**Kick-off: light work-class ROV**

Our inspection crews hire underwater vehicles and lose days when a hired one breaks down. We want our own: a tethered light work-class ROV with two manipulator arms, for cleaning, inspection and small repairs on steel structures. We will build six a year and repair them ourselves.

**Site.** Sea water to 1000 m. The vehicle is neutral when submerged. Head-on, it must hold station in 2 knots with 20 m of tether lying across the stream. From the side, half a knot is enough.

**Ship.** The winch carries a 36 mm tether with three-phase 3 kV at 400 Hz, an earth, optical fibres and an aramid braid. We may draw 17 kW. The davit sets 580 kg in air, one lifting point, and a snatch of twice the weight. Without arms and tether, the vehicle must fit in 1.75 m length, 1.5 m width and 1.4 m height.

**Arms.** One does the work: five functions, 1.0 m reach, 30 kg. The other holds on: four functions, 0.9 m reach, 40 kg, and a firm hold on a 50 mm handrail. Both loads are lifted with the vehicle landed or holding on. If power or telemetry fails, nothing may start to move and the arms must keep what they hold.

**Work.** The vehicle must take marine growth off steel so that welds can be seen. The pilot needs a view 60° to either side and straight down, and some sight astern. He must also find structures in murky water. The ship must be able to track the vehicle, and to see it on the surface at night.

**Upkeep.** A failed propulsion unit must be changed on deck within an hour, with hand tools.

**Cost.** This is a middle-priced machine. Cost matters, but a lost day at sea matters more.

---

**What the current and the davit ask for**

I start with thrust. At 2 knots (1.03 m/s) the dynamic pressure is 543 Pa. A front of 1.33 x 1.13 m with a drag coefficient of 1 takes 815 N. Twenty metres of 36 mm tether across the stream add 470 N. Together that is about 131 kgf.

I expect 40 kgf from a 226 mm ducted propeller at 10 N m and 1500 rpm. Four level thrusters set straight ahead would give 160 kgf but could not push sideways. Set at 45° they give 4 x 40 x cos 45° = 113 kgf, which is too little. At 17° they give 153 kgf ahead and still have a side component, so I take 17°. Two upright thrusters in ducts through the float handle depth.

Weight is harder. Each kilogram of aluminium weighs 0.62 kg in the sea and needs about 0.4 kg of foam to carry it. A welded aluminium frame would be stiffer, but I choose side frames of 30 mm polypropylene, which floats slightly and needs no coating. The routed sheets need no tooling at six vehicles a year. Aluminium crossbeams are let 8 mm into them.

All the foam sits on top and the heavy equipment on the lower deck, so the vehicle rights itself. The float is a cast syntactic shell over 22 bought blocks, about 430 L in all. At 385 kg/m³ each litre lifts 0.64 kg, so the foam lifts about 275 kg. Casting it in one piece would save bonding, but so large a pour gets hot as it cures. The shell justifies a mould because its ducts, wells and tether slot would be slow to carve.

The lifting lug stands in that slot, on the 8 mm upper deck between two crossbeams. With 665 kg and a snatch of two, each beam takes 6.5 kN. Loaded at mid-span, a 50 x 40 beam sees 3.26 kN x 614 mm / 13 300 mm³ = 150 MPa. A 30 mm wide one would see 250 MPa, about the yield of 6061-T6. The lug also holds the tether: its braid is potted in a steel cone, and the core passes on slack.

**Keeping 100 bar out, or letting it in**

Only electronics need dry housings. Two aluminium pods have a 196 mm bore and a 10 mm wall between the collars. Their hoop stress is 10 MPa x 108 / 10, about 110 MPa. The caps are 37 mm thick through the spigot and see about 90 MPa as plain discs; the connector holes raise that. Each cap has two O-rings.

A dry transformer housing would be the simplest to service. But its lid, 20 mm thick through the spigot, would see 1.24 x 10 x (117/20)² = 424 MPa. I fill it with oil at sea pressure instead, along with the junction box, valve covers and wrists. Two sprung compensators serve them.

Each thruster has its own oil and a sprung diaphragm in its nose. No hose leads to it, so changing a level one means two strap screws and one connector. The motor drives the propeller directly. A double-row bearing takes thrust both ways and the rear bearing floats. Six shoulder screws hold the acetal nozzle, which can swell on them; the propeller has 3 mm of clearance all round.

**Arms that hold when the oil stops**

Geared electric joints would each need a sealed gearbox and a brake. Vane actuators are compact but leak under load. Cylinders with overcentre valves hold without power, so they move slew, shoulder and elbow.

One cylinder size does all five jobs: bore 40, rod 20, stroke 126 mm. Only the grabber's shoulder has a longer rod eye. At 140 bar it pushes 17.6 kN and pulls 13.2 kN. The levers shrink at the ends of travel, so I check there:

- **Working arm's shoulder:** 30 kg at 1.04 m is 306 N m, and the arm's own weight adds about 180. The shortest lever, 42 mm, gives 735 N m.
- **Elbow:** it lifts by pulling. It needs about 200 N m, and has 13.2 kN x 36 mm = 480.
- **Grabber's shoulder:** it needs about 435 N m, and has 17.6 kN x 43 mm = 758.

The grabber needs no elbow for its four functions, so its wrist is screwed between the boom plates. Each boom side is a hollowed aluminium plate between two laser-cut 316 lattices, with the pin holes reamed in a jig.

A stalled cylinder loads its 20 mm pin in the middle of a 90 mm gap: 8.8 kN x 40.5 mm / 780 mm³ = 457 MPa. Annealed 316 would bend, so the pins are cold-drawn bar with a yield of about 600 MPa.

Each wrist has a 50 cc gerotor motor, rated at 60 N m. Before seal friction, that turns 40 kg held 150 mm off the axis. The spindle's bore is also the jaw cylinder, fed through a bronze rotary union, so no hose limits the roll. The union's O-rings stand 68.7 mm across and enter a 68.02 mm bore, so the housing has a 20° mouth and 20° flanks on both oil galleries. The jaw rod pulls 8.4 kN. On a 50 mm rail that lies against the hooks this gives about 1.4 kN at each finger, and the hooked tips close behind the rail.

A cup brush and a rotary water jet ride above the working forearm. The brush scrubs hard growth and the jet clears the rest. Jet, brush and one moving cylinder take 9.5 + 7.5 + 1.9 = 18.9 L/min, so I buy a 20 L/min power unit. Thirteen functions fill two seven-station valve packs and leave one spare.

**Making six a year**

Most pieces come from sheet, bar and tube by routing, laser, turning and milling. Besides the float, only the propellers earn a mould. They are investment cast in 316, eighteen of each hand a year, because twisted blades are slow to mill. Motors, valves, cameras, lamps, sonar, transponder and strobe are bought. Zinc anodes protect most metal parts, but the cylinders, knuckles, lower crossbeams and post-lamp clamps, among others, have none yet. Each needs an anode, or a bonding strap to a part that has one.

Hoses for the working wrist and tools run tied along the top of the boom. Each thruster has one cable from the power pod.

The arms go on their welded beam first, then the lower deck and its equipment. The port side frame follows. The upper deck, loaded with thrusters and control pod, is lowered and slid 60 mm sideways into that frame's pockets. The starboard frame closes the box, and the float goes on last.

**Against the memo**

- **1000 m:** to be tested. The pods have margin on paper, but drilled caps need a pressure test.
- **580 kg: missed.** The groups add up to 165 foam + 50 sides + 90 decks and beams + 75 thrusters + 45 pods + 50 transformer and junction box + 75 hydraulics + 10 jet pump + 25 cameras and sensors + 80 arms = 665 kg. The davit limit or the equipment list must give. At least 85 kg must come off, foam included, plus whatever the changes below add, before the vehicle hangs from this davit; which equipment goes has to be worked out.
- **Size:** met, at 1.55 x 1.33 x 1.24 m over strips and guards, against 1.75 x 1.5 x 1.4; the longer feet below make it 1.73 m long.
- **Neutral trim:** to be tested, with lead trim weights at the stern.
- **Current, ahead and sideways:** to be tested. 153 kgf against 131 leaves little for the loss of thrust in moving water. The thrust at 2 knots has to be worked out from the propeller's curves; if it is below 131, propellers or motors must grow. Sideways, half a knot takes about 9 kgf, and the toe gives up to 4 x 40 x sin 17° = 47, less what two thrusters lose running backward.
- **17 kW:** to be tested. Peak thrust would draw 75 A at 220 V, about 29 kVA, for some seconds through 63 A fuses. Even at steady ratings, thrusters 9.6, pump 6 and electronics 0.6 leave 0.8 kW, and known losses take all of it. So the controller holds the six thruster drives to 8.5 kW together at all times, not only while the pump runs: 29 less the pump's 6 is still above 17. With 0.85 kW lost in the transformer and the power pod, 8.5 + 6 + 0.6 + 0.85 = 15.95 kW. The other 1.05 kW must cover the loss in the tether, which has to be measured. The four level thrusters give their 153 kgf at 4 x 1.6 = 6.4 kW, which leaves 2.1 for their own losses and for keeping depth.
- **Lifting snatch:** to be tested. The beams hold it on paper, but the deck plate around the lug needs a proof load.
- **Functions and reach:** met, with five and four functions, 1.12 m and 1.02 m to the finger tips, for 1.0 and 0.9.
- **30 and 40 kg:** to be tested while holding on; the cylinders lift both on paper at both ends of travel. **Missed for 40 kg when landed** at full reach: the vehicle is neutral, and an expected 50 kgf from its upright thrusters after duct and grille losses, 0.70 m behind the front of the side frames' feet, gives 35 kgf m against 40 x 0.94 = 38. It tips unless the arm is raised. The working arm's 30 kg at full reach takes 30 kgf m, and the arm's own 180 N m up to 11 more in the sea, so I count that as missed too. The feet must reach 0.20 m further forward, as low runners that the grabber's shoulder cylinder clears when it slews outward, with the hose under it led higher. With the other arm folded, 50 x 0.90 = 45 kgf m then stands against 40 x 0.74 = 30 or 30 x 0.80 = 24, plus up to 11 for the arm. That is close, so the upright thrust has to be measured, and how low the arms can still swing has to be checked.
- **50 mm rail:** met by calculation.
- **Holding on power loss:** met at slew, shoulder and elbow, where the worst load, 486 N m on 42 mm, puts 92 bar on valves that open at 180, **missed at the wrists and the camera head**, whose motors and vanes leak and may creep. The jaws are to be tested, because their oil passes the rotary seals of the union. The overcentre valves sit on the manifolds, so a burst hose can still drop an arm. These valves must move onto the cylinders and the wrist housings, and the wrists and camera head need spring-applied brakes, which add weight.
- **Cleaning:** to be tested on real growth.
- **View:** met to port, with 70° of pan, and astern. To starboard it is to be tested: at 60° the nose of the fore thruster hides the rear part of a level picture. Straight down is to be tested too, because the lower deck's front edge cuts into the picture. A straight plug would then come within 12 mm of the upper deck and leave its cable hardly any room to bend, so the camera has a right-angled one, which clears the deck by 18 mm and lets the cable out toward the stern. To free both pictures the head must move forward; how far is still to be worked out.
- **Finding and tracking:** met, by sonar, transponder and strobe. On the vehicle's supply alone, the transponder would fall silent and the strobe go dark if the tether parts, so each is bought with its own battery for 24 hours.
- **One-hour thruster change:** to be tested, above all for the upright pair, whose nozzles stand in the float's ducts and can hardly move sideways off their saddles while the float is on. The float must come off first, within the same hour.
- **Cost:** not costed; a priced parts list must show whether it is middle-priced.

Some points stay open. Swimming free, 40 kg at full reach pitches the vehicle about 24° down: 40 x 1.66 m against 665 x an estimated 0.225 m. The memo asks for no such lift, and the manual must rule it out. The arms have no position sensors and can hit the float and camera head, so they need joint sensors or stops that keep them clear; until then the pilot must watch. A knock that opens the 180 bar relief takes a pin to about 590 MPa, almost its yield, so the pins need stronger bar or the relief a lower setting. The largest O-ring on each valve barely touches the bore as it passes a port, so I will inspect the first ones fitted. Grommets at raw sheet edges, the slack of one camera cable and the solder-pad connections on the boards also need checking.

To the buyer: the model that follows doesn't have the longer feet, the moved overcentre valves or the brakes yet, nor the changes to anodes, arm limits, pins and camera head. These and the excess weight hold up its release. Could the ship carry a stronger davit?

design.py (build123d, millimetres) builds the pieces and their assembly, and ends with product, the parts list, where each made piece names the folder of its shop programs. Part 1 of 5:

FILE: design.py
"""Light work-class ROV for 1000 m, with six thrusters, a five-function arm, a four-function grabber and a pan-and-tilt head."""
import functools
from collections import defaultdict
from math import acos, asin, atan2, cos, degrees, dist, pi, radians, sin, sqrt, tan

from build123d import *


# ---------------------------------------------------------------- Sizes. X is forward, Y to port; the origin lies under the stern.
X, Y, Z = Vector(1, 0, 0), Vector(0, 1, 0), Vector(0, 0, 1)
BOTH = (-1, 1)

# Side frames
HALF_WIDTH, SIDE_T, SIDE_EDGE = 640, 30, 8
INSIDE = HALF_WIDTH - SIDE_T
NOSE_X, SEAM_AFT, SEAM_FORE, SEAM_GAP, CHEEK_TOP = 1528, 818, 892, 1, 1060
FRAME_OUTLINE = [(0, 0, 15), (1500, 0, 25), (1533, 33, 25), (1533, 103, 25), (1502, 128, 25), (1234, 128, 90), (NOSE_X, 788, 60),
                 (NOSE_X, SEAM_FORE, 10), (1275, SEAM_FORE, 12), (1245, SEAM_AFT, 13), (0, SEAM_AFT, 10)]
FRAME_WINDOW = [(105, 160, 30), (150, 112, 30), (1075, 112, 20), (1315, 645, 70), (1210, 710, 70), (245, 710, 20), (105, 640, 25)]
CHEEK_OUTLINE = [(0, SEAM_AFT + SEAM_GAP, 10), (1244, SEAM_AFT + SEAM_GAP, 12), (1274, SEAM_FORE + SEAM_GAP, 13),
                 (NOSE_X, SEAM_FORE + SEAM_GAP, 10), (NOSE_X, 997, 40), (1438, CHEEK_TOP, 40), (115, CHEEK_TOP, 40), (0, 987, 40)]
CHEEK_WINDOW, CHEEK_WINDOWS_X = [(-158, 868, 16), (158, 868, 16), (215, 1010, 28), (-215, 1010, 28)], (455, 1025)
CHEEK_SCREWS_X, CHEEK_SCREW_Z = (102, 730, 1358), 938
TOE_SCREWS, HEEL_SCREW = [(1358, 96), (1459, 96), (1358, 19), (1484, 19)], (1040, 60)
STRIP_H, STRIP_SOLE = 24, 5
STRIP_SECTION = [(-24, 0), (24, 0), (24, 3), (6, STRIP_H), (-6, STRIP_H), (-24, 3)]
STRIP_HOLLOW = [(-16, STRIP_SOLE), (16, STRIP_SOLE), (4, 19), (-4, 19)]
UPPER_STRIP = dict(start=10, length=1218, z=780, holes=5, pitch=255)
LOWER_STRIP = dict(start=8, length=1508, z=60, holes=6, pitch=260)
NOSE_STRIP = dict(start=105, length=490, z=869, holes=2, pitch=300)

# Decks and beams
DECK_Z, DECK_T = 80, 20
DECK_HALF = [(10, INSIDE, 0), (510, INSIDE, 0), (435, 450, 150), (530, 240, 300), (700, 160, 300), (860, 165, 100), (990, 275, 60), (1335, 275, 15)]
DECK_HATCH = [(900, -125, 20), (990, -190, 30), (1062, -120, 30), (1062, 120, 30), (990, 190, 30), (900, 125, 20)]
BEAM_W, LIFT_BEAM_W, LOW_BEAM_H, TOP_BEAM_H = 30, 50, 30, 40
LOW_BEAMS_X, TOP_BEAMS_X, BEAM_SCREWS_Y = (40, 290), (225, 600, 980, 1361), (-575, -210, 210, 575)
TENON, MORTISE_R, MORTISE_PLAY, END_SCREW_SEAT, LOW_SCREW_RISE = 8, 6.5, 0.1, 10, 4
STRINGER_X, STRINGER_Y, STRINGER_SCREWS_X = (305, 890), 60, (340, 600, 780)
ARM_BEAM_X, ARM_BEAM_W, ARM_BEAM_H, ARM_BEAM_WALL, ARM_BEAM_CORNER, TOE_PLATE_T = 1195, 250, 40, 6, 9, 10
DECK_BOLTS = [(x, y) for x in (1110, 1290) for y in (-230, 130)]
ROOF_Z, ROOF_T, ROOF_X, ROOF_HALF = 742, 8, (100, 1410), 605  # the upper deck
ROOF_ANODES_AT = [(530, side * 290) for side in BOTH]
BEAM_TOP = ROOF_Z + ROOF_T + TOP_BEAM_H
LIFT_X, LIFT_EYE_Z, LUG_T, FOOT_T = 790, 1086, 12, 10
LIFT_BOLTS = [(LIFT_X + x, y) for x in (-130, 130) for y in (-45, 45)]
TETHER_D, TETHER_PIN, TETHER_RISE, GRIP_FORK, GRIP_THROAT = 36, (722, 1005), 24, LUG_T + 1.5, 42
CORE_D, CORE_BEND, POT_AT, POT_D, GRIP_JOINT, GRIP_NECK, GRIP_END = 14, 45, (112, 168), (44, 24), 128, 165, 185
BALLAST_AT, ANODES_AT = [(225, -540), (225, -425)], [(1235, -345), (1235, 520)]

# Float
FLOAT_TOP, FLOAT_CHIN, FLOAT_PARTING, FLOAT_HALF, FLOAT_WALL, DRAFT = 1130, 762, 830, 609, 25, 1
DUCT_X, DUCT_Y, DUCT_R = 790, 420, 144
GRILLE_D, GRILLE_SCREW_R, GRILLE_PITCH, GRILLE_SLOT, GRILLE_TURN = 318, 152, 25, 17, 115
SLOT_END, SLOT_HALF, NOTCH_X, NOTCH_HALF, NOTCH_TOP, NOTCH_EDGE = 880, 75, 1400, 95, 930, 8
WELL_X, WELL_DEPTH, GUARD_ROD, GUARD_T, GUARD_BEND, GUARD_TURN = 1140, 40, 6, 4, 12, 64
WELLS = {"Transponder": dict(y=-345, well=58, ring=88, leg=70, high=90, stop=GUARD_ROD),
         "Strobe": dict(y=0, well=40, ring=66, leg=52, high=100, stop=24),
         "Sonar": dict(y=345, well=74, ring=105, leg=86, high=86, stop=GUARD_ROD)}
GUARD_LEAN = 6
FOAM_BLOCKS = {"Aft": dict(x=(150, 612), y=(105, 576), top=1030, stud=(420, 340)),
               "Middle": dict(x=(615, 965), y=(105, 248), top=FLOAT_TOP - FLOAT_WALL, stud=(DUCT_X, 215)),
               "Fore": dict(x=(975, 1392), y=(75, 576), top=1010, stud=(1270, 250))}
FOAM_FILLERS = {"Top": dict(x=(266, 612), y=(105, 544), z=(1030, 1102), on="Aft"),  # bonded to the bolted blocks
                "Crown": dict(x=(975, 1105), y=(75, 565), z=(1010, 1062), on="Fore"),
                "Brow": dict(x=(1175, 1360), y=(75, 565), z=(1010, 1062), on="Fore"),
                "Nose": dict(x=(1392, 1468), y=(128, 576), z=(765, 992), on="Fore"),
                "Spine": dict(x=(910, 1040), y=(1, 75), z=(BEAM_TOP, 1100), on="Fore"),
                "Bridge": dict(x=(1175, 1365), y=(1, 75), z=(920, 1055), on="Fore"),
                "Fore bay": dict(x=(1008, 1343), y=(75, 576), z=(760, BEAM_TOP), on="Fore"),
                "Aft bay": dict(x=(243, 572), y=(105, 576), z=(764, BEAM_TOP), on="Aft")}
FOAM_DENSITY = 385

# Thrusters: Z runs from the nose to the nozzle's exit
THRUSTER_D, NOZZLE_D, THROAT_D, PROPELLER_D, THRUSTER_L = 115, 270, 232, 226, 410
THRUSTER_Z, THRUSTER_TOE, FORE_NOSE, AFT_NOSE, UPRIGHT_NOSE_Z = 600, 17, (1420, 378), (480, 510), 505
PYLON_AT, SPOKE_AT, SPOKES, HUB_AT, BLADES, BLADE_SWEEP = 217, 317, 6, 342, 4, 56
STATOR_D, STATOR_AT, REAR_BEARING_AT, FRONT_BEARING_AT, BULKHEAD_AT = 100, (152, 218), 137, (234, 251.5), (132, 146)
THRUSTER_PLUG_AT, THRUSTER_PLUG_SEAT, LEAD_HOLE_R = 122, 56, 32
THRUSTER_FILL, THRUSTER_BLEED, THRUSTER_ANODE, THRUSTER_EARTH = (0, 56.5, 145), (0, 54.5, 260), (-56.5, 0, 139), (24, 4, BULKHEAD_AT[0])
SPOKE_D, SPOKE_L, SPOKE_SEAT_R = 10, 100, 28

# Saddles: bore, thickness, height of the axis over the foot, half width of the foot
SADDLES = {"Thruster": (THRUSTER_D, 40, ROOF_Z - THRUSTER_Z, 40), "Pod": (216, 30, 135, 105), "Motor": (190, 30, 130, 80),
           "Tank": (190, 30, 198, 60), "Compensator": (135, 40, 142, 50)}
EAR_T, EAR_SCREW, FOOT_INSET = 20, 22, 14

# Arms. The strokes give: port slew -60 to 60, shoulder -42 to 69, elbow -112 to 8; starboard slew -30 to 90, shoulder -46 to 44
OIL_BAR, PORTS = 140, {"G1/8": (9.73, 0.907, 8), "G1/4": (13.16, 1.337, 12), "G1/2": (20.96, 1.814, 14)}  # ISO 1179, which seals on a flat face: thread, pitch, length of the stud
BOOM_GAP, LATTICE_T, BOOM_PLATE_T, BOOM_EDGE = 90, 3, 15, 3
BOOM_HALF = BOOM_GAP / 2 + 2 * LATTICE_T + BOOM_PLATE_T
PIVOT_D, TIE_PIN_D, BUSH_D, EYE_T, PLAY, PRESS, FLANGE_T = 20, 16, 23, 24, 0.05, 0.03, 1.5  # a stalled cylinder bends its pins at 450 MPa; their bar is cold-drawn to a yield of 600
YOKE_HALF = BOOM_GAP / 2 - FLANGE_T - 0.5
BORE_D, ROD_D, CLOSED, LONG_EYE, CAP_D, CYLINDER_PORTS, PORT_SEAT = 40, 20, 280, 50, 56, (34, 203), 26.5
BASE_Z, BASE_T, BASE_GAP = DECK_Z - DECK_T, 10, 70
SLEW_Z = BASE_Z + BASE_T + BASE_GAP / 2
BOSS_HALF, FORK_GAP, EYE_GAP = BASE_GAP / 2 - FLANGE_T - 0.3, 58, 26
LEVER, ANCHOR = 72.8, 344.5  # a stroke of 126 swings 120 degrees
BASE_BOLTS_X, BASE_BOLTS_Y = (-305, -185), (-42, 78)  # four M12 on a 120 square
PORT_ARM = dict(name="port", at=(1397, 337), slew=35, lever=96, shoulder=(50, 190), anchor=(32, -69), pitch=27)
GRABBER = dict(name="starboard", at=(1468, -520), slew=0, lever=66, shoulder=(120, 180), anchor=(-30, -90), pitch=18)
BOOM_L, BOOM_ROD_PIN, BOOM_TAIL_PIN = 550, (343, 32), (224, -111)
BOOM_SKIN, WEB_L, WEB_T, WEB_OFFSET, WEB_SCREWS, WEBS_AT = 4, 76, 16, 20, (-25, 0, 25), (80, 205)  # a stalled slew cylinder bends the plates at 75 MPa
WEB_ANODE, GRAB_ANODE = (25, WEB_T / 2, 12), (435, 128)
ELBOW, ELBOW_LEVER = -73, 167
FOREARM_AT = (-10, 92)  # the wrist housing's rear, from the elbow
GRAB_ROD_PIN, GRAB_SPACERS, GRAB_WRIST_AT, GRAB_ROLL = (371, -43), [(330, 131), (537, 131), (513, 3)], (355, 67), 12

# Wrist and jaw: Z runs from the housing's rear to the finger tips, the jaw opens along X
WRIST_W, WRIST_L, WRIST_SCREW, CONE_SCREW, MOTOR_SEAT, MOTOR_PCD = 90, 244, 35, 36, 100, 45
WRIST_BEARINGS_AT, UNION_PORTS, UNION_RINGS, KEY_W, KEY_AT = (132, 224), (160, 208), (150, 184, 218), 5, (11, 27)
WRIST_BORE, WRIST_DRAIN, MOTOR_RING_AT, CONE_RINGS_AT, SPINDLE_END, JAW_DOWEL_R = 68.02, (17, 121), 92, (240, 262), 278, 22
LEAD_IN_ANGLE, LEAD_IN_R, WRIST_MOUTH_L, WRIST_MOUTH_R, UNION_GALLERY_W, UNION_GALLERY_DEEP = 20, 1, 2, 0.3, 10, 1  # the O-rings' lead-ins are to ISO 3601-2
FOREARM_SCREWS, GRAB_SCREWS, YOKE_SCREWS, STANDOFFS_AT, TOP_SCREW = (85, 185), (36, 150), (42, 66), (72, 170), 30
HEAD_AT, HEAD_T, HEAD_SCREW, HEAD_BOLT, CHEEK_T = (302, 360), 56, 15, (346, 32), 5
FINGER_PIVOT, FINGER_T, FINGER_SLOT, FINGER_PIN, FINGER_FIXING = (395, 42), 55, 25, (55, -5), (24, 4)
LINK_L, LINK_T, LINK_PIN_D, TONGUE_T = 76, 4, 10, 7.5
JAW_OPEN, CUTTER_POSE, JAW_SEAL_AT, JAW_RINGS_AT = 36, 12, 217, (230, 292)
OUTRIGGER_X, OUTRIGGER_T, OUTRIGGER_HALF, BRUSH_PLATE_AT, BRUSH_X, JET_X = 100, 4, 42, 395, 170, 250

# Camera head, lamps and sensors
PAN_X, PAN_H, TILT_Z, TILT, POST_D = TOP_BEAMS_X[3], 62, 595, 18, 84
TILT_BODY, TILT_PORTS_Z, POST_SCREW_Y = (-36, 40), (-12, 12), 27
CAMERA_D, CAMERA_Y, HEAD_LAMP_Y, HEAD_LAMP_PITCH = 95, -115, 100, 84
LAMP_D, LAMP_L, LAMP_STAND = 50, 145, 50
POST_LAMP, POST_LAMP_DIP = (1362, 590), 14
NOTCH_LAMP, NOTCH_LAMP_PITCH, NOTCH_SCREW_Y = (1365, 865), 68, 52
STERN_LAMP_X, STERN_LAMP_Y = 130, 130
ALTIMETER_AT, ALTIMETER_D = (388, -515), 60

# Equipment
POD_D, POD_BORE, POD_L, POD_X, POD_SADDLES_X, POD_FLANGE, POD_SPIGOT = 230, 200, 330, 450, (510, 720), 15, 22
POD_COLLAR, POD_RAMP = 24, 16  # between its collars the tube bears 100 bar at 110 MPa
POD_SCREW_R, POD_PORT_R, POD_PORT_PITCH, POD_VENT, POD_ANODE, LEAK_PROBE = 107.5, 72, 30, (0, -78), (0, -40), (25, -84)
POD_CAPS = {"Power": dict(front="Pod cap", rear="Mains cap"), "Control": dict(front="Control cap", rear="Pod cap")}
TRAY_T, HEAT_PLATE_T, HEAT_PLATE_HALF, HEAT_PAD, TRAY_WINDOW = 5, 20, 95, (250, 3.5), (75, 191, 22)
TRAYS = {"Power": dict(top=HEAT_PLATE_T / 2, thick=HEAT_PLATE_T), "Control": dict(top=-20, thick=TRAY_T)}  # over the pod's axis
BOARD_W, BOARD_L, BOARD_T, BOARD_HOLE, BOARD_LIFT, TRAY_ROWS = 120, 80, 1.6, (55, 35), 6, (58, 143, 228)
MOTOR_X, MOTOR_Y, MOTOR_L, MOTOR_SADDLES_Y = 270, -330, 380, (-270, -28)
DECK_COMPENSATOR, ROOF_COMPENSATOR, COMPENSATOR_L = (105, -430), (305, 0), 280
TANK_X, TANK_Y, TANK_W, TANK_L, TANK_T = 230, -290, 230, 600, 8
TRANSFORMER_AT, CAN_D, CAN_WALL, CAN_L, CAN_ROD_R = (165, 410), 250, 10, 180, 135
MANIFOLD_X, MANIFOLD_Y, MANIFOLD, STATIONS, STATION_PITCH = 850, 128, (80, 194, 80), 7, 24  # two banks, so that a drill reaches
GALLERY_Z, CAVITY_STEPS, VALVE_RINGS_AT = dict(T=14, A=36, P=51, B=66), [(16.5, 17), (16, 35), (15, 48), (14, 58)], (21, 39, 52)  # bores and depths
LOAD_VALVE, LOAD_VALVE_Z, LOAD_SCREWS_Z, FREE_RUNNING = (30, 22), (12, 76), (20, 51), ("jet motor", "brush")
FUNCTIONS = {"starboard": ["starboard slew", "starboard shoulder", "starboard wrist", "starboard jaw", "jet motor", "pan", "tilt"],
             "port": ["port elbow", "port shoulder", "brush", "port jaw", "port wrist", "port slew"]}  # the valve stations, from starboard
SQUEEZE = 0.4  # of flat rubber
BOARD_PLUGS = {"Controller board": dict(supply=(-40, -30), telemetry=(-16, -32), drives=(6, -32), compass=(30, -32), valves=(-30, 32), lamps=(-6, 32), feedback=(18, 32)),
               "Valve driver board": {"supply": (-40, -30), "in": (-12, -32), "out": (20, -32), "valves": (0, 30)},
               "Dimmer board": {"supply": (-38, -32), "control": (10, -32), "bow lamps": (-33, 28), "post lamps": (-11, 28), "stern lamps": (11, 28), "sensors": (33, 28)},
               "Bus board": {"plus": (-10, -30), "minus": (10, -30), **{f"outlet {k + 1}": (16 * k - 40, 24) for k in range(6)}}}
TERMINAL_HEIGHTS = {("Dimmer board", "supply"): 10.2}
JUNCTION_AT, JUNCTION = (610, -165, 405), (200, 190, 80)
FILTER_AT = (440, -215)
JET_PUMP_X, JET_PUMP_Z, JET_BRACKET_Y, JET_BRACKET_R = 1255, 235, 255, 80
COUPLINGS = {"jet return coupling": ((1235, 135, 378), (-0.5, -1, 0)), "jet coupling": ((1365, 455, 225), (0.6, -1, 0.3))}
GUSSET_SCREWS = [(1244, 318), (1215, 255)]

STEEL, ALLOY, SHEET_ALLOY, BRONZE, ACETAL = "stainless steel 316", "aluminium 6061-T6", "aluminium 5052-H32", "phosphor bronze", "acetal (POM)"
BRIGHT, ANODISED, BLACK, WHITE, YELLOW, RED = "stainless steel", "#1c1e24 anodised", "black plastic", "#e4e0cc plastic", "#f5e014 plastic", "#c8402c plastic"


# ---------------------------------------------------------------- The list of pieces, and the features that they are built from
PIECES, MAKERS, FEATURES, BUILDING = {}, {}, {}, []
PITCH = {3: 0.5, 4: 0.7, 5: 0.8, 6: 1, 8: 1.25, 10: 1.5, 12: 1.75, 14: 2, 16: 2}
CLEAR = {3: 3.4, 4: 4.5, 5: 5.5, 6: 6.6, 8: 9, 10: 11, 12: 13}


def piece(name, **entry):
    """Lists a piece, builds it once, and keeps its holes, threads and turned profile for the shop."""
    def listed(build):
        @functools.cache
        @functools.wraps(build)
        def make():
            FEATURES[name] = dict(holes=[], threads=[], spotfaces=[])
            BUILDING.append(FEATURES[name])
            shape = build()
            BUILDING.pop().setdefault("undrilled", shape)
            return shape
        make.title, PIECES[name], MAKERS[name] = name, entry, make
        return make
    return listed


def made(name, material, finish):
    return piece(name, folder=name.lower().replace(" ", "_"), material=material, finish=finish)


def bought(name, sold_as, material, finish, grams=None, **more):
    return piece(name, bought=sold_as, material=material, finish=finish, **({"grams": grams} if grams else {}), **more)


def polar(r, angle, about=(0, 0)):
    return about[0] + r * cos(radians(angle)), about[1] + r * sin(radians(angle))


def circle_of(count, r, z, start=0):
    return [(*polar(r, start + 360 * k / count), z) for k in range(count)]


def corners(x, y, z):
    return [(i * x, j * y, z) for i in BOTH for j in BOTH]


def on(at, way=Z, across=None):
    """The place at a point whose Z runs the given way."""
    return Location(Plane(origin=at, z_dir=way, x_dir=across))


def joined(turns):
    """A face from corners in order: each a point, the two ends of a chamfer, or the three points of an arc."""
    edges = []
    for this, after in zip(turns, turns[1:] + turns[:1]):
        if len(this) > 1:
            edges.append(Edge.make_three_point_arc(*this) if len(this) == 3 else Edge.make_line(*this))
        if (after[0] - this[-1]).length > 1e-6:
            edges.append(Edge.make_line(this[-1], after[0]))
    return Face(Wire(edges))


def outline(points):
    """A sketch through corners (x, y); a third number rounds the corner, or chamfers it if negative."""
    turns = []
    for k, point in enumerate(points):
        at, size = Vector(point[:2]), point[2] if len(point) > 2 else 0
        back, ahead = ((Vector(points[(k + step) % len(points)][:2]) - at).normalized() for step in BOTH)
        if size > 0:
            half = acos(back.dot(ahead)) / 2
            turns.append([at + back * size / tan(half), at + (back + ahead).normalized() * (size / sin(half) - size), at + ahead * size / tan(half)])
        else:
            turns.append([at - back * size, at - ahead * size] if size else [at])
    return joined(turns)


def belt(circles):
    """A sketch drawn anticlockwise round circles (x, y, r); a negative radius is a hollow."""
    ways = [degrees(atan2(b[1] - a[1], b[0] - a[0]) - asin((b[2] - a[2]) / dist(a[:2], b[:2]))) - 90 for a, b in zip(circles, circles[1:] + circles[:1])]
    turns = []
    for k, (x, y, r) in enumerate(circles):
        sweep = (ways[k] - ways[k - 1]) % (360 if r > 0 else -360)
        turns.append([Vector(polar(r, ways[k - 1] + sweep * part, (x, y))) for part in ((0, 0.5, 1) if r else (0,))])
    return joined(turns)


def oblong(x0, x1, y0, y1, r=0):
    return outline([(x0, y0, r), (x1, y0, r), (x1, y1, r), (x0, y1, r)])


def disc(d, at=(0, 0)):
    return Face(Wire.make_circle(d / 2, Plane(origin=(*at[:2], 0))))


def hexagon(flats):
    return outline([polar(flats / sqrt(3), 60 * k) for k in range(6)])


def prism(sketch, z0, z1, plane=Plane.XY, mode=Mode.ADD):
    """Extrudes a sketch from z0 to z1 along the plane's normal."""
    faces = sketch if isinstance(sketch, list) else [sketch]
    extrude([plane.offset(z0) * face for face in faces], amount=z1 - z0, dir=plane.z_dir, mode=mode)


def pocket(sketch, z0, z1, plane=Plane.XY):
    prism(sketch, z0, z1, plane, Mode.SUBTRACT)


def turned(points, mode=Mode.ADD):
    """Revolves a profile (r, z) about Z."""
    BUILDING[-1].setdefault("profile", outline(points))
    revolve(Plane.XZ * outline(points), Axis.Z, mode=mode)


def groove(r, z, cord, inside=False):
    """The corners of an O-ring groove, on a profile that rises outside and falls inside; the ring is squeezed by a fifth."""
    way = -1 if inside else 1
    return [(r, z - way * 0.65 * cord), (r - way * 0.8 * cord, z - way * 0.65 * cord), (r - way * 0.8 * cord, z + way * 0.65 * cord), (r, z + way * 0.65 * cord)]


SEALS = {"Piston seal": ("PTFE piston seal with NBR energiser, ISO 7425-1", "rubber NBR", -3.75, 3.2),
         "Rotary seal": ("PTFE rotary seal with NBR energiser, 300 bar", "rubber NBR", -2.45, 2.2),
         "Rod seal": ("polyurethane U-cup rod seal, ISO 5597", "TPU", 4, 6.3),
         "Wiper": ("polyurethane wiper, ISO 6195", "TPU", 4, 4)}


def seal_groove(kind, r, z, lips=(0, 0)):
    """The corners of a hydraulic seal's groove, on a profile that rises outside and falls inside; a lip is cut back to let the seal snap in."""
    _, _, deep, wide = SEALS[kind]
    half = wide / 2 if deep < 0 else -wide / 2
    return [(r + lips[0], z - half), (r + deep, z - half), (r + deep, z + half), (r + lips[1], z + half)]


CIRCLIPS = {("DIN 471", 17): (16.2, 1, 20.8), ("DIN 471", 45): (42.5, 1.75, 51), ("DIN 472", 40): (42.5, 1.75, 34.7)}  # groove, thickness, free edge


def circlip_groove(norm, d, r, z, way):
    """The corners of a circlip's groove, from the flank at z that takes the load."""
    floor, thick, _ = CIRCLIPS[norm, d]
    return [(r, z), (floor / 2, z), (floor / 2, z + way * (thick + 0.1)), (r, z + way * (thick + 0.1))]


def thread(male, d, pitch, z0, z1):
    """Lists a thread about Z, from its mouth or tip inward."""
    BUILDING[-1]["threads"].append({"male": male, "d": d, "pitch": pitch, "from": [0, 0, z0], "to": [0, 0, z1]})


def drill(spots, along, d, depth, ream=False, counterbore=None, countersink=None, tapped=None):
    """Holes from the spots on a face; counterbore is (d, depth), tapped is (d, pitch, depth). Reamed holes get a lead-in."""
    features = BUILDING[-1]
    features.setdefault("undrilled", BuildPart._get_context(log=False).part)
    countersink = countersink or (d + 1 if ream else None)
    stages = [stage for stage in (counterbore, tapped and tapped[::2]) if stage]
    stages += [(d, depth)] if not stages or depth > stages[-1][1] else []
    points = [(0, 0), (countersink / 2, 0)] if countersink else [(0, 0)]
    top = (countersink - stages[0][0]) / 2 if countersink else 0
    for wide, deep in stages:
        points, top = points + [(wide / 2, top), (wide / 2, deep)], deep
    tool = Solid.revolve(Plane.XZ * outline([*dict.fromkeys(points + [(d / 2, depth)]), (0, depth + 0.3 * d)]), 360, Axis.Z)
    add([tool.moved(on(spot, along)) for spot in spots], mode=Mode.SUBTRACT)
    for spot in spots:
        features["holes"].append(dict(at=tuple(spot), along=tuple(along), d=d, depth=depth, ream=ream, counterbore=counterbore, countersink=countersink, tapped=tapped))
        if tapped:
            mouth, end = (list(Vector(spot) + along * far) for far in (counterbore[1] if counterbore else 0, tapped[2]))
            features["threads"].append({"male": False, "d": tapped[0], "pitch": tapped[1], "from": mouth, "to": end})
            features["holes"][-1]["thread"] = features["threads"][-1]


def tap(spots, along, d, depth, pitch=None, hole=None, counterbore=None):
    """Tapped holes, drilled three pitches deeper than the thread unless the hole's depth is given."""
    pitch = pitch or PITCH[d]
    core = round(d - pitch + 0.01, 1) if d - pitch < 13 else round(2 * (d - pitch)) / 2
    drill(spots, along, core, hole or round(depth + 3 * pitch, 2), counterbore=counterbore, tapped=(d, pitch, depth))


def oil_port(spots, along, passage, size="G1/8"):
    """A port and the passage behind it; a thin wall is tapped right through."""
    d, pitch, stud = PORTS[size]
    tap(spots, along, d, stud + 1 if passage > stud + 1 + 2 * pitch else passage, pitch, hole=passage)


def anode_hole(at, way):
    tap([at], -way, 6, 10)


def spotface(at, way, d):
    """A flat seat on a round body."""
    BUILDING[-1]["spotfaces"].append((at, way, d))
    pocket(disc(d), 0, 10, Plane(origin=at, z_dir=way))


def ring(outside, bore, length, edge=0):
    with BuildPart() as part:
        turned([(bore / 2, 0, -edge), (outside / 2, 0, -edge), (outside / 2, length, -edge), (bore / 2, length, -edge)])
    return part.part


def round_part(points, *threads):
    with BuildPart() as part:
        turned(points)
        for sizes in threads:
            thread(*sizes)
    return part.part


# ---------------------------------------------------------------- Standard parts. Screws are A4-80, and go in with thread locker
CAP_HEAD = {3: (5.5, 2.5), 4: (7, 3), 5: (8.5, 4), 6: (10, 5), 8: (13, 6), 10: (16, 8)}
HEX_HEAD = {6: (10, 4, 5.2, 7), 8: (13, 5.3, 6.8, 9.2), 10: (16, 6.4, 8.4, 11.4), 12: (18, 7.5, 10.8, 14.4), 16: (24, 10, 8, 8)}
SCREW_NORMS = {"Cap screw": "ISO4762", "Hex bolt": "ISO4017", "Button screw": "ISO7380", "Countersunk screw": "ISO10642", "Set screw": "ISO4026", "Threaded rod": "ROD"}


@functools.cache
def screw(d, length, kind="Cap screw"):
    @piece(f"{kind} M{d}x{length}", bought=f"{SCREW_NORMS[kind]} M{d}x{length}", material=STEEL, finish=BRIGHT)
    def make_screw():
        shank = [(0, -length), (d / 2, -length, -min(0.6, 0.12 * d))]
        head = {"Cap screw": lambda: [(d / 2, 0), (CAP_HEAD[d][0] / 2, 0), (CAP_HEAD[d][0] / 2, d, -0.1 * d), (0, d)],
                "Button screw": lambda: [(d / 2, 0), (0.875 * d, 0), (0.875 * d, 0.1 * d), (0.75 * d, 0.27 * d), (0.35 * d, 0.55 * d), (0, 0.55 * d)],
                "Countersunk screw": lambda: [(d / 2, -0.62 * d), (1.12 * d, 0), (0, 0)]}.get(kind, lambda: [(d / 2, 0), (0, 0)])()
        with BuildPart() as part:
            turned(shank + head)
            if kind == "Hex bolt":
                prism(hexagon(HEX_HEAD[d][0]), 0, HEX_HEAD[d][1])
            elif kind != "Threaded rod":
                key, deep = (CAP_HEAD[d][1], 0.55 * d) if kind == "Cap screw" else (0.55 * d, 0.35 * d)
                pocket(hexagon(key), head[-1][1] - deep, head[-1][1])
        return part.part
    return make_screw


def bolt(d, length):
    return screw(d, length, "Hex bolt")


@functools.cache
def tapping_screw(length):
    @piece(f"Tapping screw 4.8x{length}", bought=f"TAPPING 4.8x{length}", material=STEEL, finish=BRIGHT)
    def make_tapping_screw():
        return round_part([(0, -length), (0.5, -length), (2.4, 3.8 - length), (2.4, 0), (4.55, 0), (4.55, 2.3), (3, 4), (0, 4)])
    return make_tapping_screw


@functools.cache
def nut(d):
    flats, _, high, collar = HEX_HEAD[d]

    @piece(f"Nut M{d}", bought=f"{'ISO7040' if collar > high else 'ISO4035'} M{d}", material=STEEL, finish=BRIGHT)
    def make_nut():
        with BuildPart() as part:
            prism(hexagon(flats), 0, high)
            if collar > high:
                turned([(0, high), (0.47 * flats, high), (0.4 * flats, collar), (0, collar)])
            pocket(disc(d), 0, collar)
        return part.part
    return make_nut


@functools.cache
def flange_nut(d):
    flange, rim, flats, high, collar = {6: (14.2, 1.1, 10, 5.7, 9.1), 10: (21.8, 1.5, 15, 9.6, 13.5), 12: (26, 1.8, 18, 11.6, 16.1)}[d]

    @bought(f"Flange nut M{d}", f"nylon-insert flange nut DIN 6926 M{d}, A4", STEEL, BRIGHT)
    def make_flange_nut():
        with BuildPart() as part:
            turned([(0, 0), (flange / 2, 0), (flange / 2, rim), (0.47 * flats, rim), (0.47 * flats, high), (0.4 * flats, collar), (0, collar)])
            prism(hexagon(flats), rim, high)
            pocket(disc(d), 0, collar)
            thread(False, d, PITCH[d], 0, collar)
        return part.part
    return make_flange_nut


@bought("Washer M12", "ISO7089 M12", STEEL, BRIGHT)
def make_washer():
    return ring(24, 13, 2.5)


@bought("Large washer M8", "large plain washer 8.4 x 24 x 2, DIN 9021, A4", STEEL, BRIGHT)
def make_large_washer():
    return ring(24, 8.4, 2)


@bought("Spoke screw", f"shoulder screw ISO 7379, {SPOKE_D} x {SPOKE_L} with M8, A4", STEEL, BRIGHT)
def make_spoke_screw():
    r, tip = (SPOKE_D - PLAY) / 2, -SPOKE_L - 13
    with BuildPart() as part:
        turned([(0, tip), (4, tip, -0.6), (4, -SPOKE_L - 2.5), (3.1, -SPOKE_L - 2.5), (3.1, -SPOKE_L), (r, -SPOKE_L), (r, 0), (8, 0), (8, 7, -0.8), (0, 7)])
        pocket(hexagon(5), 3, 7)
        thread(True, 8, PITCH[8], tip, -SPOKE_L - 2.5)
    return part.part


@functools.cache
def circlip(norm, d):
    floor, thick, edge = CIRCLIPS[norm, d]

    @bought(f"Circlip {d}", f"stainless circlip {norm} {d} x {thick}", "stainless spring steel 301", BRIGHT, flexible=True)
    def make_circlip():
        with BuildPart() as part:
            prism(disc(max(floor, edge)), 0, thick)
            pocket(disc(min(floor, edge)), 0, thick)
            pocket(oblong(0, 30, -2, 2), 0, thick)
        return part.part
    return make_circlip


@bought("Stud anode", "zinc anode 20 x 28 with an M6 stud", "zinc", "zinc", 62)
def make_stud_anode():
    return round_part([(0, -7), (3, -7, -0.6), (3, 0), (10, 0), (10, 28, -2), (0, 28)], (True, 6, PITCH[6], -7, 0))


@functools.cache
def dowel(d, length):
    @piece(f"Dowel {d}x{length}", bought=f"dowel pin ISO 2338, {d} x {length}, cold-drawn A4", material=STEEL, finish=BRIGHT)
    def make_dowel():
        return round_part([(0, 0), (d / 2, 0, -0.5), (d / 2, length, -0.5), (0, length)])
    return make_dowel


@functools.cache
def o_ring(bore, cord):
    @piece(f"O ring {bore}x{cord}", bought=f"ORING {bore}x{cord}", material="rubber NBR", finish="black rubber")
    def make_o_ring():
        with BuildPart() as part:
            Torus((bore + cord) / 2, cord / 2)
        return part.part
    return make_o_ring


@functools.cache
def seal(kind, d):
    """For a bore or a rod of that diameter; its lip is drawn into the face that it runs on."""
    sold_as, material, deep, wide = SEALS[kind]
    r, half, lip = d / 2, wide / 2 - 0.2, 0.55 if deep < 0 else -0.55

    @bought(f"{kind} {d}", f"{sold_as}, {d} x {d + 2 * deep:g} x {wide}", material, "black rubber")
    def make_seal():
        return round_part([(r + deep, -half), (r + deep, half), (r - lip, half), (r + lip, 0.5), (r + lip, -0.5), (r - lip, -half)])
    return make_seal


@functools.cache
def bearing(number):
    """The inner and the outer ring."""
    sold_as, bore, outside, width = {6002: ("BEARING 6002", 15, 32, 9), 3203: ("double-row angular-contact ball bearing 3203, 17 x 40 x 17.5", 17, 40, 17.5),
                                     61909: ("open stainless thin-section ball bearing 61909, 45 x 68 x 12", 45, 68, 12)}[number]
    race, steel = round(bore + 0.32 * (outside - bore), 1), "stainless steel 420" if "stainless" in sold_as else "bearing steel 100Cr6"

    @piece(f"Bearing {number} inner ring", bought=sold_as, material=steel, finish="steel")
    def make_inner_ring():
        return ring(race, bore, width)

    @piece(f"Bearing {number} outer ring", bought=sold_as, material=steel, finish="steel")
    def make_outer_ring():
        return ring(outside, race + 0.1, width)
    return make_inner_ring, make_outer_ring


@functools.cache
def flanged_bush(length):
    @bought(f"Flanged bush 20x{length}", f"polymer flanged plain bearing 20 x 23 x {length + FLANGE_T}, ISO 3547", "PPS-GF40", "dark grey plastic")
    def make_flanged_bush():
        return round_part([(10.02, -length), (11.52, -length, -0.5), (11.52, 0), (15, 0), (15, FLANGE_T), (10.02, FLANGE_T, -0.5)])
    return make_flanged_bush


@bought("Eye bush", "polymer plain bearing 20 x 23 x 24, ISO 3547", "PPS-GF40", "dark grey plastic")
def make_eye_bush():
    return ring(BUSH_D + 0.04, PIVOT_D + 0.05, EYE_T, 0.3)


FITTINGS = {"G1/8": ("Hose", 14, 11, 4), "G1/4": ("Supply", 19, 14, 7), "G1/2": ("Suction", 27, 22, 14)}  # its use, spanner, ferrule and bore


def port_stud(size, high):
    """The stud and hexagon of what is screwed into a port; a captive ring under the hexagon seals it."""
    d, pitch, stud = PORTS[size]
    turned([(0, -stud), (d / 2, -stud, -0.8), (d / 2, 0), (0, 0)])
    prism(hexagon(FITTINGS[size][1]), 0, high)
    thread(True, d, pitch, -stud, 0)


@functools.cache
def hose_fitting(size):
    use, flats, ferrule, bore = FITTINGS[size]

    @bought(f"{use} fitting", f"stud coupling {size} with captive NBR face seal, ISO 1179-2, and hose end with swivel nut, 350 bar", STEEL, BRIGHT)
    def make_hose_fitting():  # the hose is drawn over the rest of its ferrule
        with BuildPart() as part:
            port_stud(size, 5)
            prism(disc(ferrule), 5, 20)
            prism(hexagon(flats), 7, 15)
            pocket(disc(bore), -PORTS[size][2], 20)
        return part.part
    return make_hose_fitting


@functools.cache
def hose_elbow(size):
    @bought(f"{FITTINGS[size][0]} elbow", f"adjustable elbow {size} with captive NBR face seal, ISO 1179-3, and hose end with swivel nut, 350 bar", STEEL, BRIGHT)
    def make_hose_elbow():
        with BuildPart() as part:
            port_stud(size, 18)
            prism(disc(11, (0, 11)), 0, 20, Plane.YZ)
            pocket(disc(4), -PORTS[size][2], 14)
            pocket(disc(4.5, (0, 11)), 0, 20, Plane.YZ)
        return part.part
    return make_hose_elbow


def plug(size, high, nipple=0):
    with BuildPart() as part:
        port_stud(size, high)
        if nipple:
            turned([(0, high), (5.5, high), (5.5, high + nipple, -1), (0, high + nipple)])
    return part.part


@bought("Port plug", "hexagon plug G1/8 with captive NBR face seal", STEEL, BRIGHT)
def make_port_plug():
    return plug("G1/8", 4)


@bought("Supply plug", "hexagon plug G1/4 with captive NBR face seal", STEEL, BRIGHT)
def make_supply_plug():
    return plug("G1/4", 5)


@bought("Fill nipple", "capped non-return oil filling nipple G1/8 with captive NBR face seal", STEEL, BRIGHT, 18)
def make_fill_nipple():
    return plug("G1/8", 5, 9)


@bought("Pod vent", "relief and vacuum-test plug G1/8 with captive NBR face seal, opens outward at 0.3 bar, 1000 m", STEEL, BRIGHT, 18)
def make_pod_vent():
    return plug("G1/8", 6, 6)


CONNECTORS = {"Connector": (16, "eight contacts, 60 V 10 A", 45),
              "Angled connector": (16, "eight contacts, 60 V 10 A", 50),
              "Thruster connector": (16, "three phases, earth and five Hall contacts, 600 V 15 A", 45),
              "Pump connector": (16, "three poles and earth, 600 V 25 A", 45),
              "Link connector": (16, "two poles, earth and six signal contacts, 600 V 10 A", 45),
              "Fibre connector": (16, "one single-mode fibre", 45),
              "High voltage connector": (16, "three poles, earth and fibre, 3.6 kV 10 A", 70),
              "Mains connector": (24, "three poles and earth, 600 V 80 A", 110),
              "Valve connector": (24, "sixteen contacts, 60 V 5 A", 90)}  # each kind is keyed differently


@functools.cache
def connector(kind):
    d, rating, grams = CONNECTORS[kind]
    r = d / 2

    angled = kind == "Angled connector"

    @bought(kind, f"keyed subsea bulkhead connector M{d} x 1.5 with face seal, {'right-angled ' * angled}moulded plug, locking sleeve and a keyed plug on its inner side, {rating}", "rubber CR", RED, grams)
    def make_connector():  # the leads of a pod's rear cap are plugged in before it is shut; their service loops of 150 are not drawn
        back = [(0, 24)] if angled else [(r - 1, 24), (r - 2, 30), (0, 30)]
        with BuildPart() as part:
            turned([(0, -10), (r, -10, -1), (r, 0), (r + 3, 0), (r + 3, 6), (r + 6, 6, -1), (r + 6, 24, -2), *back])
            thread(True, d, 1.5, -10, 0)
            if angled:
                prism(disc(2 * r - 2, (0, 15)), 0, 26, Plane.YZ)
        return part.part
    return make_connector


# ---------------------------------------------------------------- Frame
def strip_holes(strip):
    return [strip["length"] / 2 + strip["pitch"] * (k - (strip["holes"] - 1) / 2) for k in range(strip["holes"])]


def side_plate(part, edge, windows, side):
    """A plate drawn in the vehicle's X and Z, rounded on its outer face, which lies at the Z that is given back."""
    face = -side * SIDE_T
    prism(outline(edge), min(face, 0), max(face, 0))
    pocket([outline(window) for window in windows], -SIDE_T, SIDE_T)
    fillet(part.edges().filter_by_position(Axis.Z, face - 0.1, face + 0.1), SIDE_EDGE)
    return face


BEAM_ENDS = [(x, BASE_Z - LOW_BEAM_H / 2, BEAM_W, LOW_BEAM_H) for x in LOW_BEAMS_X]  # middle, width and height
BEAM_ENDS += [(x, BEAM_TOP - TOP_BEAM_H / 2, wide, TOP_BEAM_H) for x, wide in zip(TOP_BEAMS_X, (BEAM_W, LIFT_BEAM_W, LIFT_BEAM_W, BEAM_W))]
BEAM_END_SCREWS = [(x, z + LOW_SCREW_RISE * (z < DECK_Z)) for x, z, _, _ in BEAM_ENDS]


def side_frame(side):
    with BuildPart() as part:
        face = side_plate(part, FRAME_OUTLINE, [FRAME_WINDOW], side)
        mortises = [oblong(x - wide / 2 - MORTISE_R, x + wide / 2 + MORTISE_R, z - high / 2 - MORTISE_PLAY, z + high / 2 + MORTISE_PLAY, MORTISE_R) for x, z, wide, high in BEAM_ENDS]
        pocket(mortises, -TENON, TENON)
        drill([(*at, face) for at in (*BEAM_END_SCREWS[:-1], HEEL_SCREW)], Z * side, CLEAR[8], SIDE_T, counterbore=(25, END_SCREW_SEAT))  # under the rub strips
        drill([(*at, face) for at in (BEAM_END_SCREWS[-1], POST_LAMP, *TOE_SCREWS, *GUSSET_SCREWS[:2 * (side > 0)])], Z * side, CLEAR[8], SIDE_T)
        drill([(strip["start"] + x, strip["z"], face) for strip in (UPPER_STRIP, LOWER_STRIP) for x in strip_holes(strip)], Z * side, 3.8, 20)
    return part.part


def float_cheek(side):
    with BuildPart() as part:
        face = side_plate(part, CHEEK_OUTLINE, [[(middle + x, z, r) for x, z, r in CHEEK_WINDOW] for middle in CHEEK_WINDOWS_X], side)
        drill([(x, CHEEK_SCREW_Z, face) for x in CHEEK_SCREWS_X], Z * side, CLEAR[8], SIDE_T, counterbore=(15, 10))
    return part.part


@made("Starboard frame", "PP", WHITE)
def make_starboard_frame():
    return side_frame(-1)


@made("Port frame", "PP", WHITE)
def make_port_frame():
    return side_frame(1)


@made("Starboard cheek", "PP", WHITE)
def make_starboard_cheek():
    return float_cheek(-1)


@made("Port cheek", "PP", WHITE)
def make_port_cheek():
    return float_cheek(1)


def rub_strip(strip):
    with BuildPart() as part:
        prism(outline(STRIP_SECTION), 0, strip["length"], Plane.YZ)
        pocket(outline(STRIP_HOLLOW), 0, strip["length"], Plane.YZ)
        drill([(x, 0, STRIP_H) for x in strip_holes(strip)], -Z, 5, STRIP_H, counterbore=(9.5, 10))  # the screws' heads pass the ridge and bear on the sole
    return part.part


@made("Upper rub strip", "rubber EPDM", "#4a4c54 rubber")
def make_upper_rub_strip():
    return rub_strip(UPPER_STRIP)


@made("Lower rub strip", "rubber EPDM", "#4a4c54 rubber")
def make_lower_rub_strip():
    return rub_strip(LOWER_STRIP)


@made("Nose rub strip", "rubber EPDM", "#4a4c54 rubber")
def make_nose_rub_strip():
    return rub_strip(NOSE_STRIP)


def thruster_places():
    """Each thruster's name, hand and place; its Y points to the pylon's foot."""
    places = []
    for side, word in zip(BOTH, ("starboard", "port")):
        for end, (x, y), toe in (("fore", FORE_NOSE, -THRUSTER_TOE), ("aft", AFT_NOSE, THRUSTER_TOE)):
            way = Vector(polar(1, 180 + side * toe))
            places.append((f"{word} {end}", side, on((x, side * y, THRUSTER_Z), way, Z.cross(way))))
        places.append((f"{word} upright", side, on((DUCT_X, side * DUCT_Y, UPRIGHT_NOSE_Z), Z, X * -side)))
    return places


def foot_spots(kind):
    """Where the screws enter a saddle's foot."""
    _, _, high, foot = SADDLES[kind]
    return [(side * (foot - FOOT_INSET), high, 0) for side in BOTH]


def flat_spots():
    """Where the screws enter a thruster's pylon that lies flat under the upper deck."""
    _, thick, high, foot = SADDLES["Thruster"]
    return [(side * (foot - FOOT_INSET), high - 40, thick / 2) for side in BOTH]


def plan(place, spots):
    return [tuple((place * Pos(spot)).position)[:2] for spot in spots]


POD_PLACES = {"Power": on((POD_X, 0, DECK_Z + SADDLES["Pod"][2]), X, Y), "Control": on((POD_X, 0, ROOF_Z - SADDLES["Pod"][2]), X, Y)}
DECK_SADDLES = {"Pod": [on((x, 0, DECK_Z + SADDLES["Pod"][2]), X, -Y) for x in POD_SADDLES_X],
                "Motor": [on((MOTOR_X, y, DECK_Z + SADDLES["Motor"][2]), Y, X) for y in MOTOR_SADDLES_Y],
                "Compensator": [on((*DECK_COMPENSATOR, DECK_Z + SADDLES["Compensator"][2]), Y, X)]}
ROOF_SADDLES = {"Pod": [on((x, 0, ROOF_Z - SADDLES["Pod"][2]), X, Y) for x in POD_SADDLES_X],
                "Compensator": [on((*ROOF_COMPENSATOR, ROOF_Z - SADDLES["Compensator"][2]), Y, -X)]}
DECK_SCREWS = [(x, y) for x in LOW_BEAMS_X for y in BEAM_SCREWS_Y] + [(x, side * STRINGER_Y) for x in STRINGER_SCREWS_X for side in BOTH]
MANIFOLD_PLACES, MANIFOLD_SCREWS = [Pos(MANIFOLD_X, side * MANIFOLD_Y, DECK_Z) for side in BOTH], [(-22, side * 22, 0) for side in BOTH]
ALTIMETER_SCREWS, FILTER_SCREWS = [(side * 42, 22, 0) for side in BOTH], [(side * 25, 0, 0) for side in BOTH]
JET_BRACKET_BOLTS = [(JET_PUMP_X + side * 45, JET_BRACKET_Y + 10) for side in BOTH]
HANGER_BOLTS = [(JUNCTION_AT[0] + side * 65, JUNCTION_AT[1] + 35) for side in BOTH]


@made("Lower deck", "PP", WHITE)
def make_lower_deck():
    screws = [at for kind, places in DECK_SADDLES.items() for place in places for at in plan(place, foot_spots(kind))]
    screws += DECK_SCREWS + DECK_BOLTS + plan(Pos(ALTIMETER_AT), ALTIMETER_SCREWS) + plan(Pos(FILTER_AT), FILTER_SCREWS)
    screws += plan(Pos(TRANSFORMER_AT), circle_of(4, CAN_ROD_R, 0, 45)) + BALLAST_AT + JET_BRACKET_BOLTS + [at for place in MANIFOLD_PLACES for at in plan(place, MANIFOLD_SCREWS)]
    with BuildPart() as part:
        prism(outline([(x, -y, r) for x, y, r in DECK_HALF] + DECK_HALF[::-1]), 0, DECK_T)
        pocket([outline(DECK_HATCH), disc(ALTIMETER_D - 10, ALTIMETER_AT)], 0, DECK_T)
        drill([(*at, DECK_T) for at in screws], -Z, CLEAR[8], DECK_T)
    return part.part


ROOF_WINDOWS = [(370, 470, -300, 300), (1010, 1290, -180, 180)]
ROOF_WINDOWS += [(x0, x1, side * y0, side * y1) for side in BOTH for x0, x1, y0, y1 in
                 ((130, 195, 170, 565), (250, 345, 45, 345), (320, 570, 375, 565), (495, 570, 160, 245), (700, 880, 115, 185), (1010, 1170, 215, 565), (1255, 1330, 300, 565))]


@made("Upper deck", SHEET_ALLOY, ANODISED)
def make_upper_deck():
    screws = [(x, y) for x in TOP_BEAMS_X for y in BEAM_SCREWS_Y] + HANGER_BOLTS + ROOF_ANODES_AT + [(PAN_X + side * 30, 0) for side in BOTH]
    screws += [(STERN_LAMP_X, side * STERN_LAMP_Y) for side in (-1, 0, 1)] + [(NOTCH_LAMP[0], side * NOTCH_SCREW_Y) for side in BOTH]
    screws += [at for kind, places in ROOF_SADDLES.items() for place in places for at in plan(place, foot_spots(kind))]
    screws += [at for name, _, place in thruster_places() for at in plan(place * Pos(0, 0, PYLON_AT), flat_spots() if "upright" in name else foot_spots("Thruster"))]
    with BuildPart() as part:
        prism(oblong(*ROOF_X, -ROOF_HALF, ROOF_HALF, 20), 0, ROOF_T)
        pocket([disc(2 * DUCT_R - 4, (DUCT_X, side * DUCT_Y)) for side in BOTH] + [oblong(*window, 15) for window in ROOF_WINDOWS], 0, ROOF_T)
        prism([oblong(DUCT_X - 45, DUCT_X + 45, side * (DUCT_Y - 160), side * (DUCT_Y - 85), 10) for side in BOTH], 0, ROOF_T)  # tongues for the upright pylons
        drill([(*at, ROOF_T) for at in screws], -Z, CLEAR[8], ROOF_T)
        drill([(*at, ROOF_T) for at in LIFT_BOLTS + [(block["stud"][0], side * block["stud"][1]) for block in FOAM_BLOCKS.values() for side in BOTH]], -Z, CLEAR[10], ROOF_T)
    return part.part


def crossbeam(high, deck_side, through=(), wide=BEAM_W, screw_rise=0):
    with BuildPart() as part:
        Box(wide, 2 * (INSIDE + TENON), high)
        for side in BOTH:
            tap([(0, side * (INSIDE + TENON), screw_rise)], Y * -side, 8, 21)
        tap([(0, y, deck_side * high / 2) for y in BEAM_SCREWS_Y], Z * -deck_side, 8, 20)
        if through:
            drill([(*at, high / 2) for at in through], -Z, CLEAR[8], high)
    return part.part


@made("Lower crossbeam", ALLOY, ANODISED)
def make_lower_crossbeam():
    return crossbeam(LOW_BEAM_H, 1, screw_rise=LOW_SCREW_RISE)


@made("Upper crossbeam", ALLOY, ANODISED)
def make_upper_crossbeam():
    return crossbeam(TOP_BEAM_H, -1)


@made("Lift crossbeam", ALLOY, ANODISED)
def make_lift_crossbeam():
    return crossbeam(TOP_BEAM_H, -1, wide=LIFT_BEAM_W)


@made("Bow crossbeam", ALLOY, ANODISED)
def make_bow_crossbeam():
    return crossbeam(TOP_BEAM_H, -1, [(NOTCH_LAMP[0] - PAN_X, side * NOTCH_SCREW_Y) for side in BOTH])


@made("Stringer", ALLOY, ANODISED)
def make_stringer():
    with BuildPart() as part:
        prism(oblong(*STRINGER_X, -BEAM_W / 2, BEAM_W / 2), -LOW_BEAM_H / 2, LOW_BEAM_H / 2)
        tap([(x, 0, LOW_BEAM_H / 2) for x in STRINGER_SCREWS_X], -Z, 8, 20)
    return part.part


BEAM_SLEEVES = {20: [(arm["at"][0] + x, arm["at"][1] + y) for arm in (PORT_ARM, GRABBER) for x in BASE_BOLTS_X for y in BASE_BOLTS_Y],  # by diameter
                14: DECK_BOLTS + JET_BRACKET_BOLTS + ANODES_AT}


@made("Arm bolt sleeve", ALLOY, "black paint")
def make_arm_bolt_sleeve():
    return ring(20, CLEAR[12], ARM_BEAM_H, 0.4)


@made("Deck bolt sleeve", ALLOY, "black paint")
def make_deck_bolt_sleeve():
    return ring(14, CLEAR[8], ARM_BEAM_H, 0.4)


@made("Arm beam", ALLOY, "black paint")
def make_arm_beam():
    w, h = ARM_BEAM_W / 2, ARM_BEAM_H / 2
    with BuildPart() as part:
        prism(oblong(-w, w, -h, h, ARM_BEAM_CORNER), TOE_PLATE_T - INSIDE, INSIDE - TOE_PLATE_T, Plane.XZ)
        pocket(oblong(ARM_BEAM_WALL - w, w - ARM_BEAM_WALL, ARM_BEAM_WALL - h, h - ARM_BEAM_WALL, ARM_BEAM_CORNER - ARM_BEAM_WALL), -INSIDE, INSIDE, Plane.XZ)
        for d, spots in BEAM_SLEEVES.items():
            drill([(x - ARM_BEAM_X, y, h) for x, y in spots], -Z, d, ARM_BEAM_H)
        drill([(GRABBER["at"][0] - ANCHOR - ARM_BEAM_X, side * GRABBER["at"][1], h) for side in BOTH], -Z, 30, ARM_BEAM_H)  # flood holes; one clears a nut
    return part.part

@made("Toe plate", ALLOY, "black paint")
def make_toe_plate():
    with BuildPart() as part:
        prism(oblong(1022, 1500, 6, 110, 12), 0, TOE_PLATE_T)
        tap([(*at, TOE_PLATE_T) for at in (*TOE_SCREWS, HEEL_SCREW)], -Z, 8, TOE_PLATE_T, hole=TOE_PLATE_T)
    return part.part


@made("Lift lug", STEEL, BRIGHT)
def make_lift_lug():
    foot = ROOF_Z + ROOF_T + FOOT_T
    with BuildPart() as part:
        prism(belt([(LIFT_X - 90, foot, 0), (LIFT_X + 70, foot, 0), (LIFT_X, LIFT_EYE_Z, 42), (*TETHER_PIN, 22)]), 0, LUG_T)
        pocket([disc(40, (LIFT_X, LIFT_EYE_Z)), disc(CLEAR[12], TETHER_PIN)], 0, LUG_T)
        pocket(belt([(LIFT_X - 10, foot + 85, 45), (LIFT_X - 12, foot + 180, 36)]), 0, LUG_T)
    return part.part


@made("Lift foot", STEEL, BRIGHT)
def make_lift_foot():
    with BuildPart() as part:
        prism(oblong(LIFT_X - 150, LIFT_X + 150, -65, 65, 12), 0, FOOT_T)
        drill([(*at, FOOT_T) for at in LIFT_BOLTS], -Z, CLEAR[10], FOOT_T)
    return part.part


CORE_EXIT = (CORE_BEND, 0, POT_AT[0] - CORE_BEND)


@made("Tether grip", STEEL, BRIGHT)
def make_tether_grip():  # the tether's core lies slack in its chamber and leaves by the side
    with BuildPart() as part:
        turned([(0, -20), (30, -20, -4), (30, GRIP_JOINT, -0.5), (26, GRIP_JOINT), (26, POT_AT[0] - 1), (26.4, POT_AT[0] - 1), (26.4, POT_AT[0] - 5), (24, POT_AT[0] - 5), (24, 55), (0, 55)])
        thread(False, 52, 1.5, GRIP_JOINT, POT_AT[0] - 1)
        pocket(oblong(-31, 31, -GRIP_FORK / 2, GRIP_FORK / 2), -20, GRIP_THROAT)
        drill([(0, 30, 0)], -Y, CLEAR[12], 60)
        drill([(30, 0, CORE_EXIT[2] + 4)], -X, 22, 12)
    return part.part


@made("Tether socket", STEEL, BRIGHT)
def make_tether_socket():  # the aramid braid is broomed out and potted in its cone, which a pull wedges tight
    (base, throat), jacket = POT_AT, TETHER_D / 2 + 0.5
    return round_part([(POT_D[0] / 2, base), (26, base, -1), (26, GRIP_JOINT - 3.5), (24.9, GRIP_JOINT - 3.5), (24.9, GRIP_JOINT), (30, GRIP_JOINT, -0.5), (30, GRIP_NECK, -1), (23, GRIP_NECK),
                       (23, GRIP_END, -1), (jacket, GRIP_END, -1), (jacket, throat + 2), (POT_D[1] / 2, throat + 2), (POT_D[1] / 2, throat)], (True, 52, 1.5, base, GRIP_JOINT - 3.5))


@bought("Tether potting", "epoxy socketing resin", "epoxy", "#8a8468 plastic", 70)
def make_tether_potting():
    return round_part([(CORE_D / 2 + 0.1, POT_AT[0]), *((d / 2, z) for d, z in zip(POT_D, POT_AT)), (CORE_D / 2 + 0.1, POT_AT[1])])


@bought("Bend restrictor", "polyurethane bend restrictor for 36 mm cable", "TPU", "#d8d81e plastic", 150)
def make_bend_restrictor():
    return round_part([(23.05, GRIP_NECK), (30, GRIP_NECK), (29, GRIP_END + 5), (19.5, GRIP_END + 100), (18.2, GRIP_END + 100), (18.2, GRIP_END), (23.05, GRIP_END)])


@bought("Ballast weight", "lead trim weight 2.5 kg", "lead", "dark grey paint", 2500)
def make_ballast_weight():
    with BuildPart() as part:
        prism(oblong(-35, 35, -55, 55, 8), 0, 30)
        pocket(disc(CLEAR[8]), 0, 30)
    return part.part


@bought("Anode", "zinc disc anode 70 x 10", "zinc", "zinc", 260)
def make_anode():
    return ring(70, CLEAR[8], 10, 1)


@made("Strainer guard", "PP", WHITE)
def make_strainer_guard():
    with BuildPart() as part:
        prism(outline([(1020, 235, 10), (1275, 235, 10), (1320, 338, 10), (1160, 338, 20), (1020, 265, 10)]), 0, 15)
        drill([(*at, 15) for at in GUSSET_SCREWS], -Z, CLEAR[8], 15)
    return part.part


# ---------------------------------------------------------------- Float
def drafted(size, z):
    """A size of the float at the parting, as it is at another height."""
    return size - abs(z - FLOAT_PARTING) * tan(radians(DRAFT))


def hanging(sketch, bottom, mode):
    """A drafted prism from the float's top downward."""
    face = Plane.XY.offset(FLOAT_TOP) * sketch
    extrude(face if face.normal_at().Z < 0 else -face, amount=FLOAT_TOP - bottom, taper=DRAFT, mode=mode)


def arch(half, top):
    return outline([(-half - 3, FLOAT_CHIN - 10), (half + 3, FLOAT_CHIN - 10), (half, top, half - 50), (-half, top, half - 50)])


@functools.cache
def float_openings():
    """The tether slot and the two ducts."""
    with BuildPart() as part:
        for sketch in (oblong(-100, SLOT_END, -SLOT_HALF, SLOT_HALF, 50), *(disc(2 * DUCT_R, (DUCT_X, side * DUCT_Y)) for side in BOTH)):
            hanging(sketch, BEAM_TOP, Mode.ADD)
    return part.part


@functools.cache
def float_room():
    """The hollow under the shell, which the buoyancy blocks fill, and the lamp notch."""
    low, top, half, sleeve = FLOAT_CHIN - 10, FLOAT_TOP - FLOAT_WALL, FLOAT_HALF - FLOAT_WALL, DUCT_R + FLOAT_WALL
    with BuildPart() as part:
        prism(outline([(24, low), (1478, low), (1473, 998, 20), (1299, top, 20), (262, top, 20), (28, 971, 20)]), -INSIDE, INSIDE, Plane.XZ)
        prism(outline([(-half - 1, low), (half + 1, low), (half - 5, 1052, 20), (546, top, 20), (-546, top, 20), (5 - half, 1052, 20)]), 0, NOSE_X, Plane.YZ, Mode.INTERSECT)
        hanging(oblong(-100, SLOT_END + FLOAT_WALL, -SLOT_HALF - FLOAT_WALL, SLOT_HALF + FLOAT_WALL, 75), low, Mode.SUBTRACT)
        for side in BOTH:
            hanging(oblong(DUCT_X - sleeve, DUCT_X + sleeve, side * (DUCT_Y - sleeve), side * (FLOAT_HALF + sleeve), DUCT_R), low, Mode.SUBTRACT)
        for well in WELLS.values():
            hanging(disc(2 * (well["well"] + FLOAT_WALL), (WELL_X, well["y"])), top - WELL_DEPTH, Mode.SUBTRACT)
        with BuildPart(mode=Mode.SUBTRACT):
            prism(outline([(-NOTCH_HALF - 22, low), (NOTCH_HALF + 22, low), (NOTCH_HALF + 29, top), (-NOTCH_HALF - 29, top)]), NOTCH_X - 6, NOSE_X, Plane.YZ)
            pocket(outline([(NOTCH_X - 7, low), (NOTCH_X + 1, low), (NOTCH_X - 6, top), (NOTCH_X - 7, top)]), -INSIDE, INSIDE, Plane.XZ)
        prism(arch(NOTCH_HALF, NOTCH_TOP), NOTCH_X - 20, NOSE_X + 10, Plane.YZ)
    return part.part


def nose_strip_place(side):
    """On the drafted nose; the strip's X runs to port."""
    start = NOSE_STRIP["start"] if side > 0 else -NOSE_STRIP["start"] - NOSE_STRIP["length"]
    return on((drafted(NOSE_X - 2, NOSE_STRIP["z"]), start, NOSE_STRIP["z"]), X.rotate(Axis.Y, -DRAFT), Y)
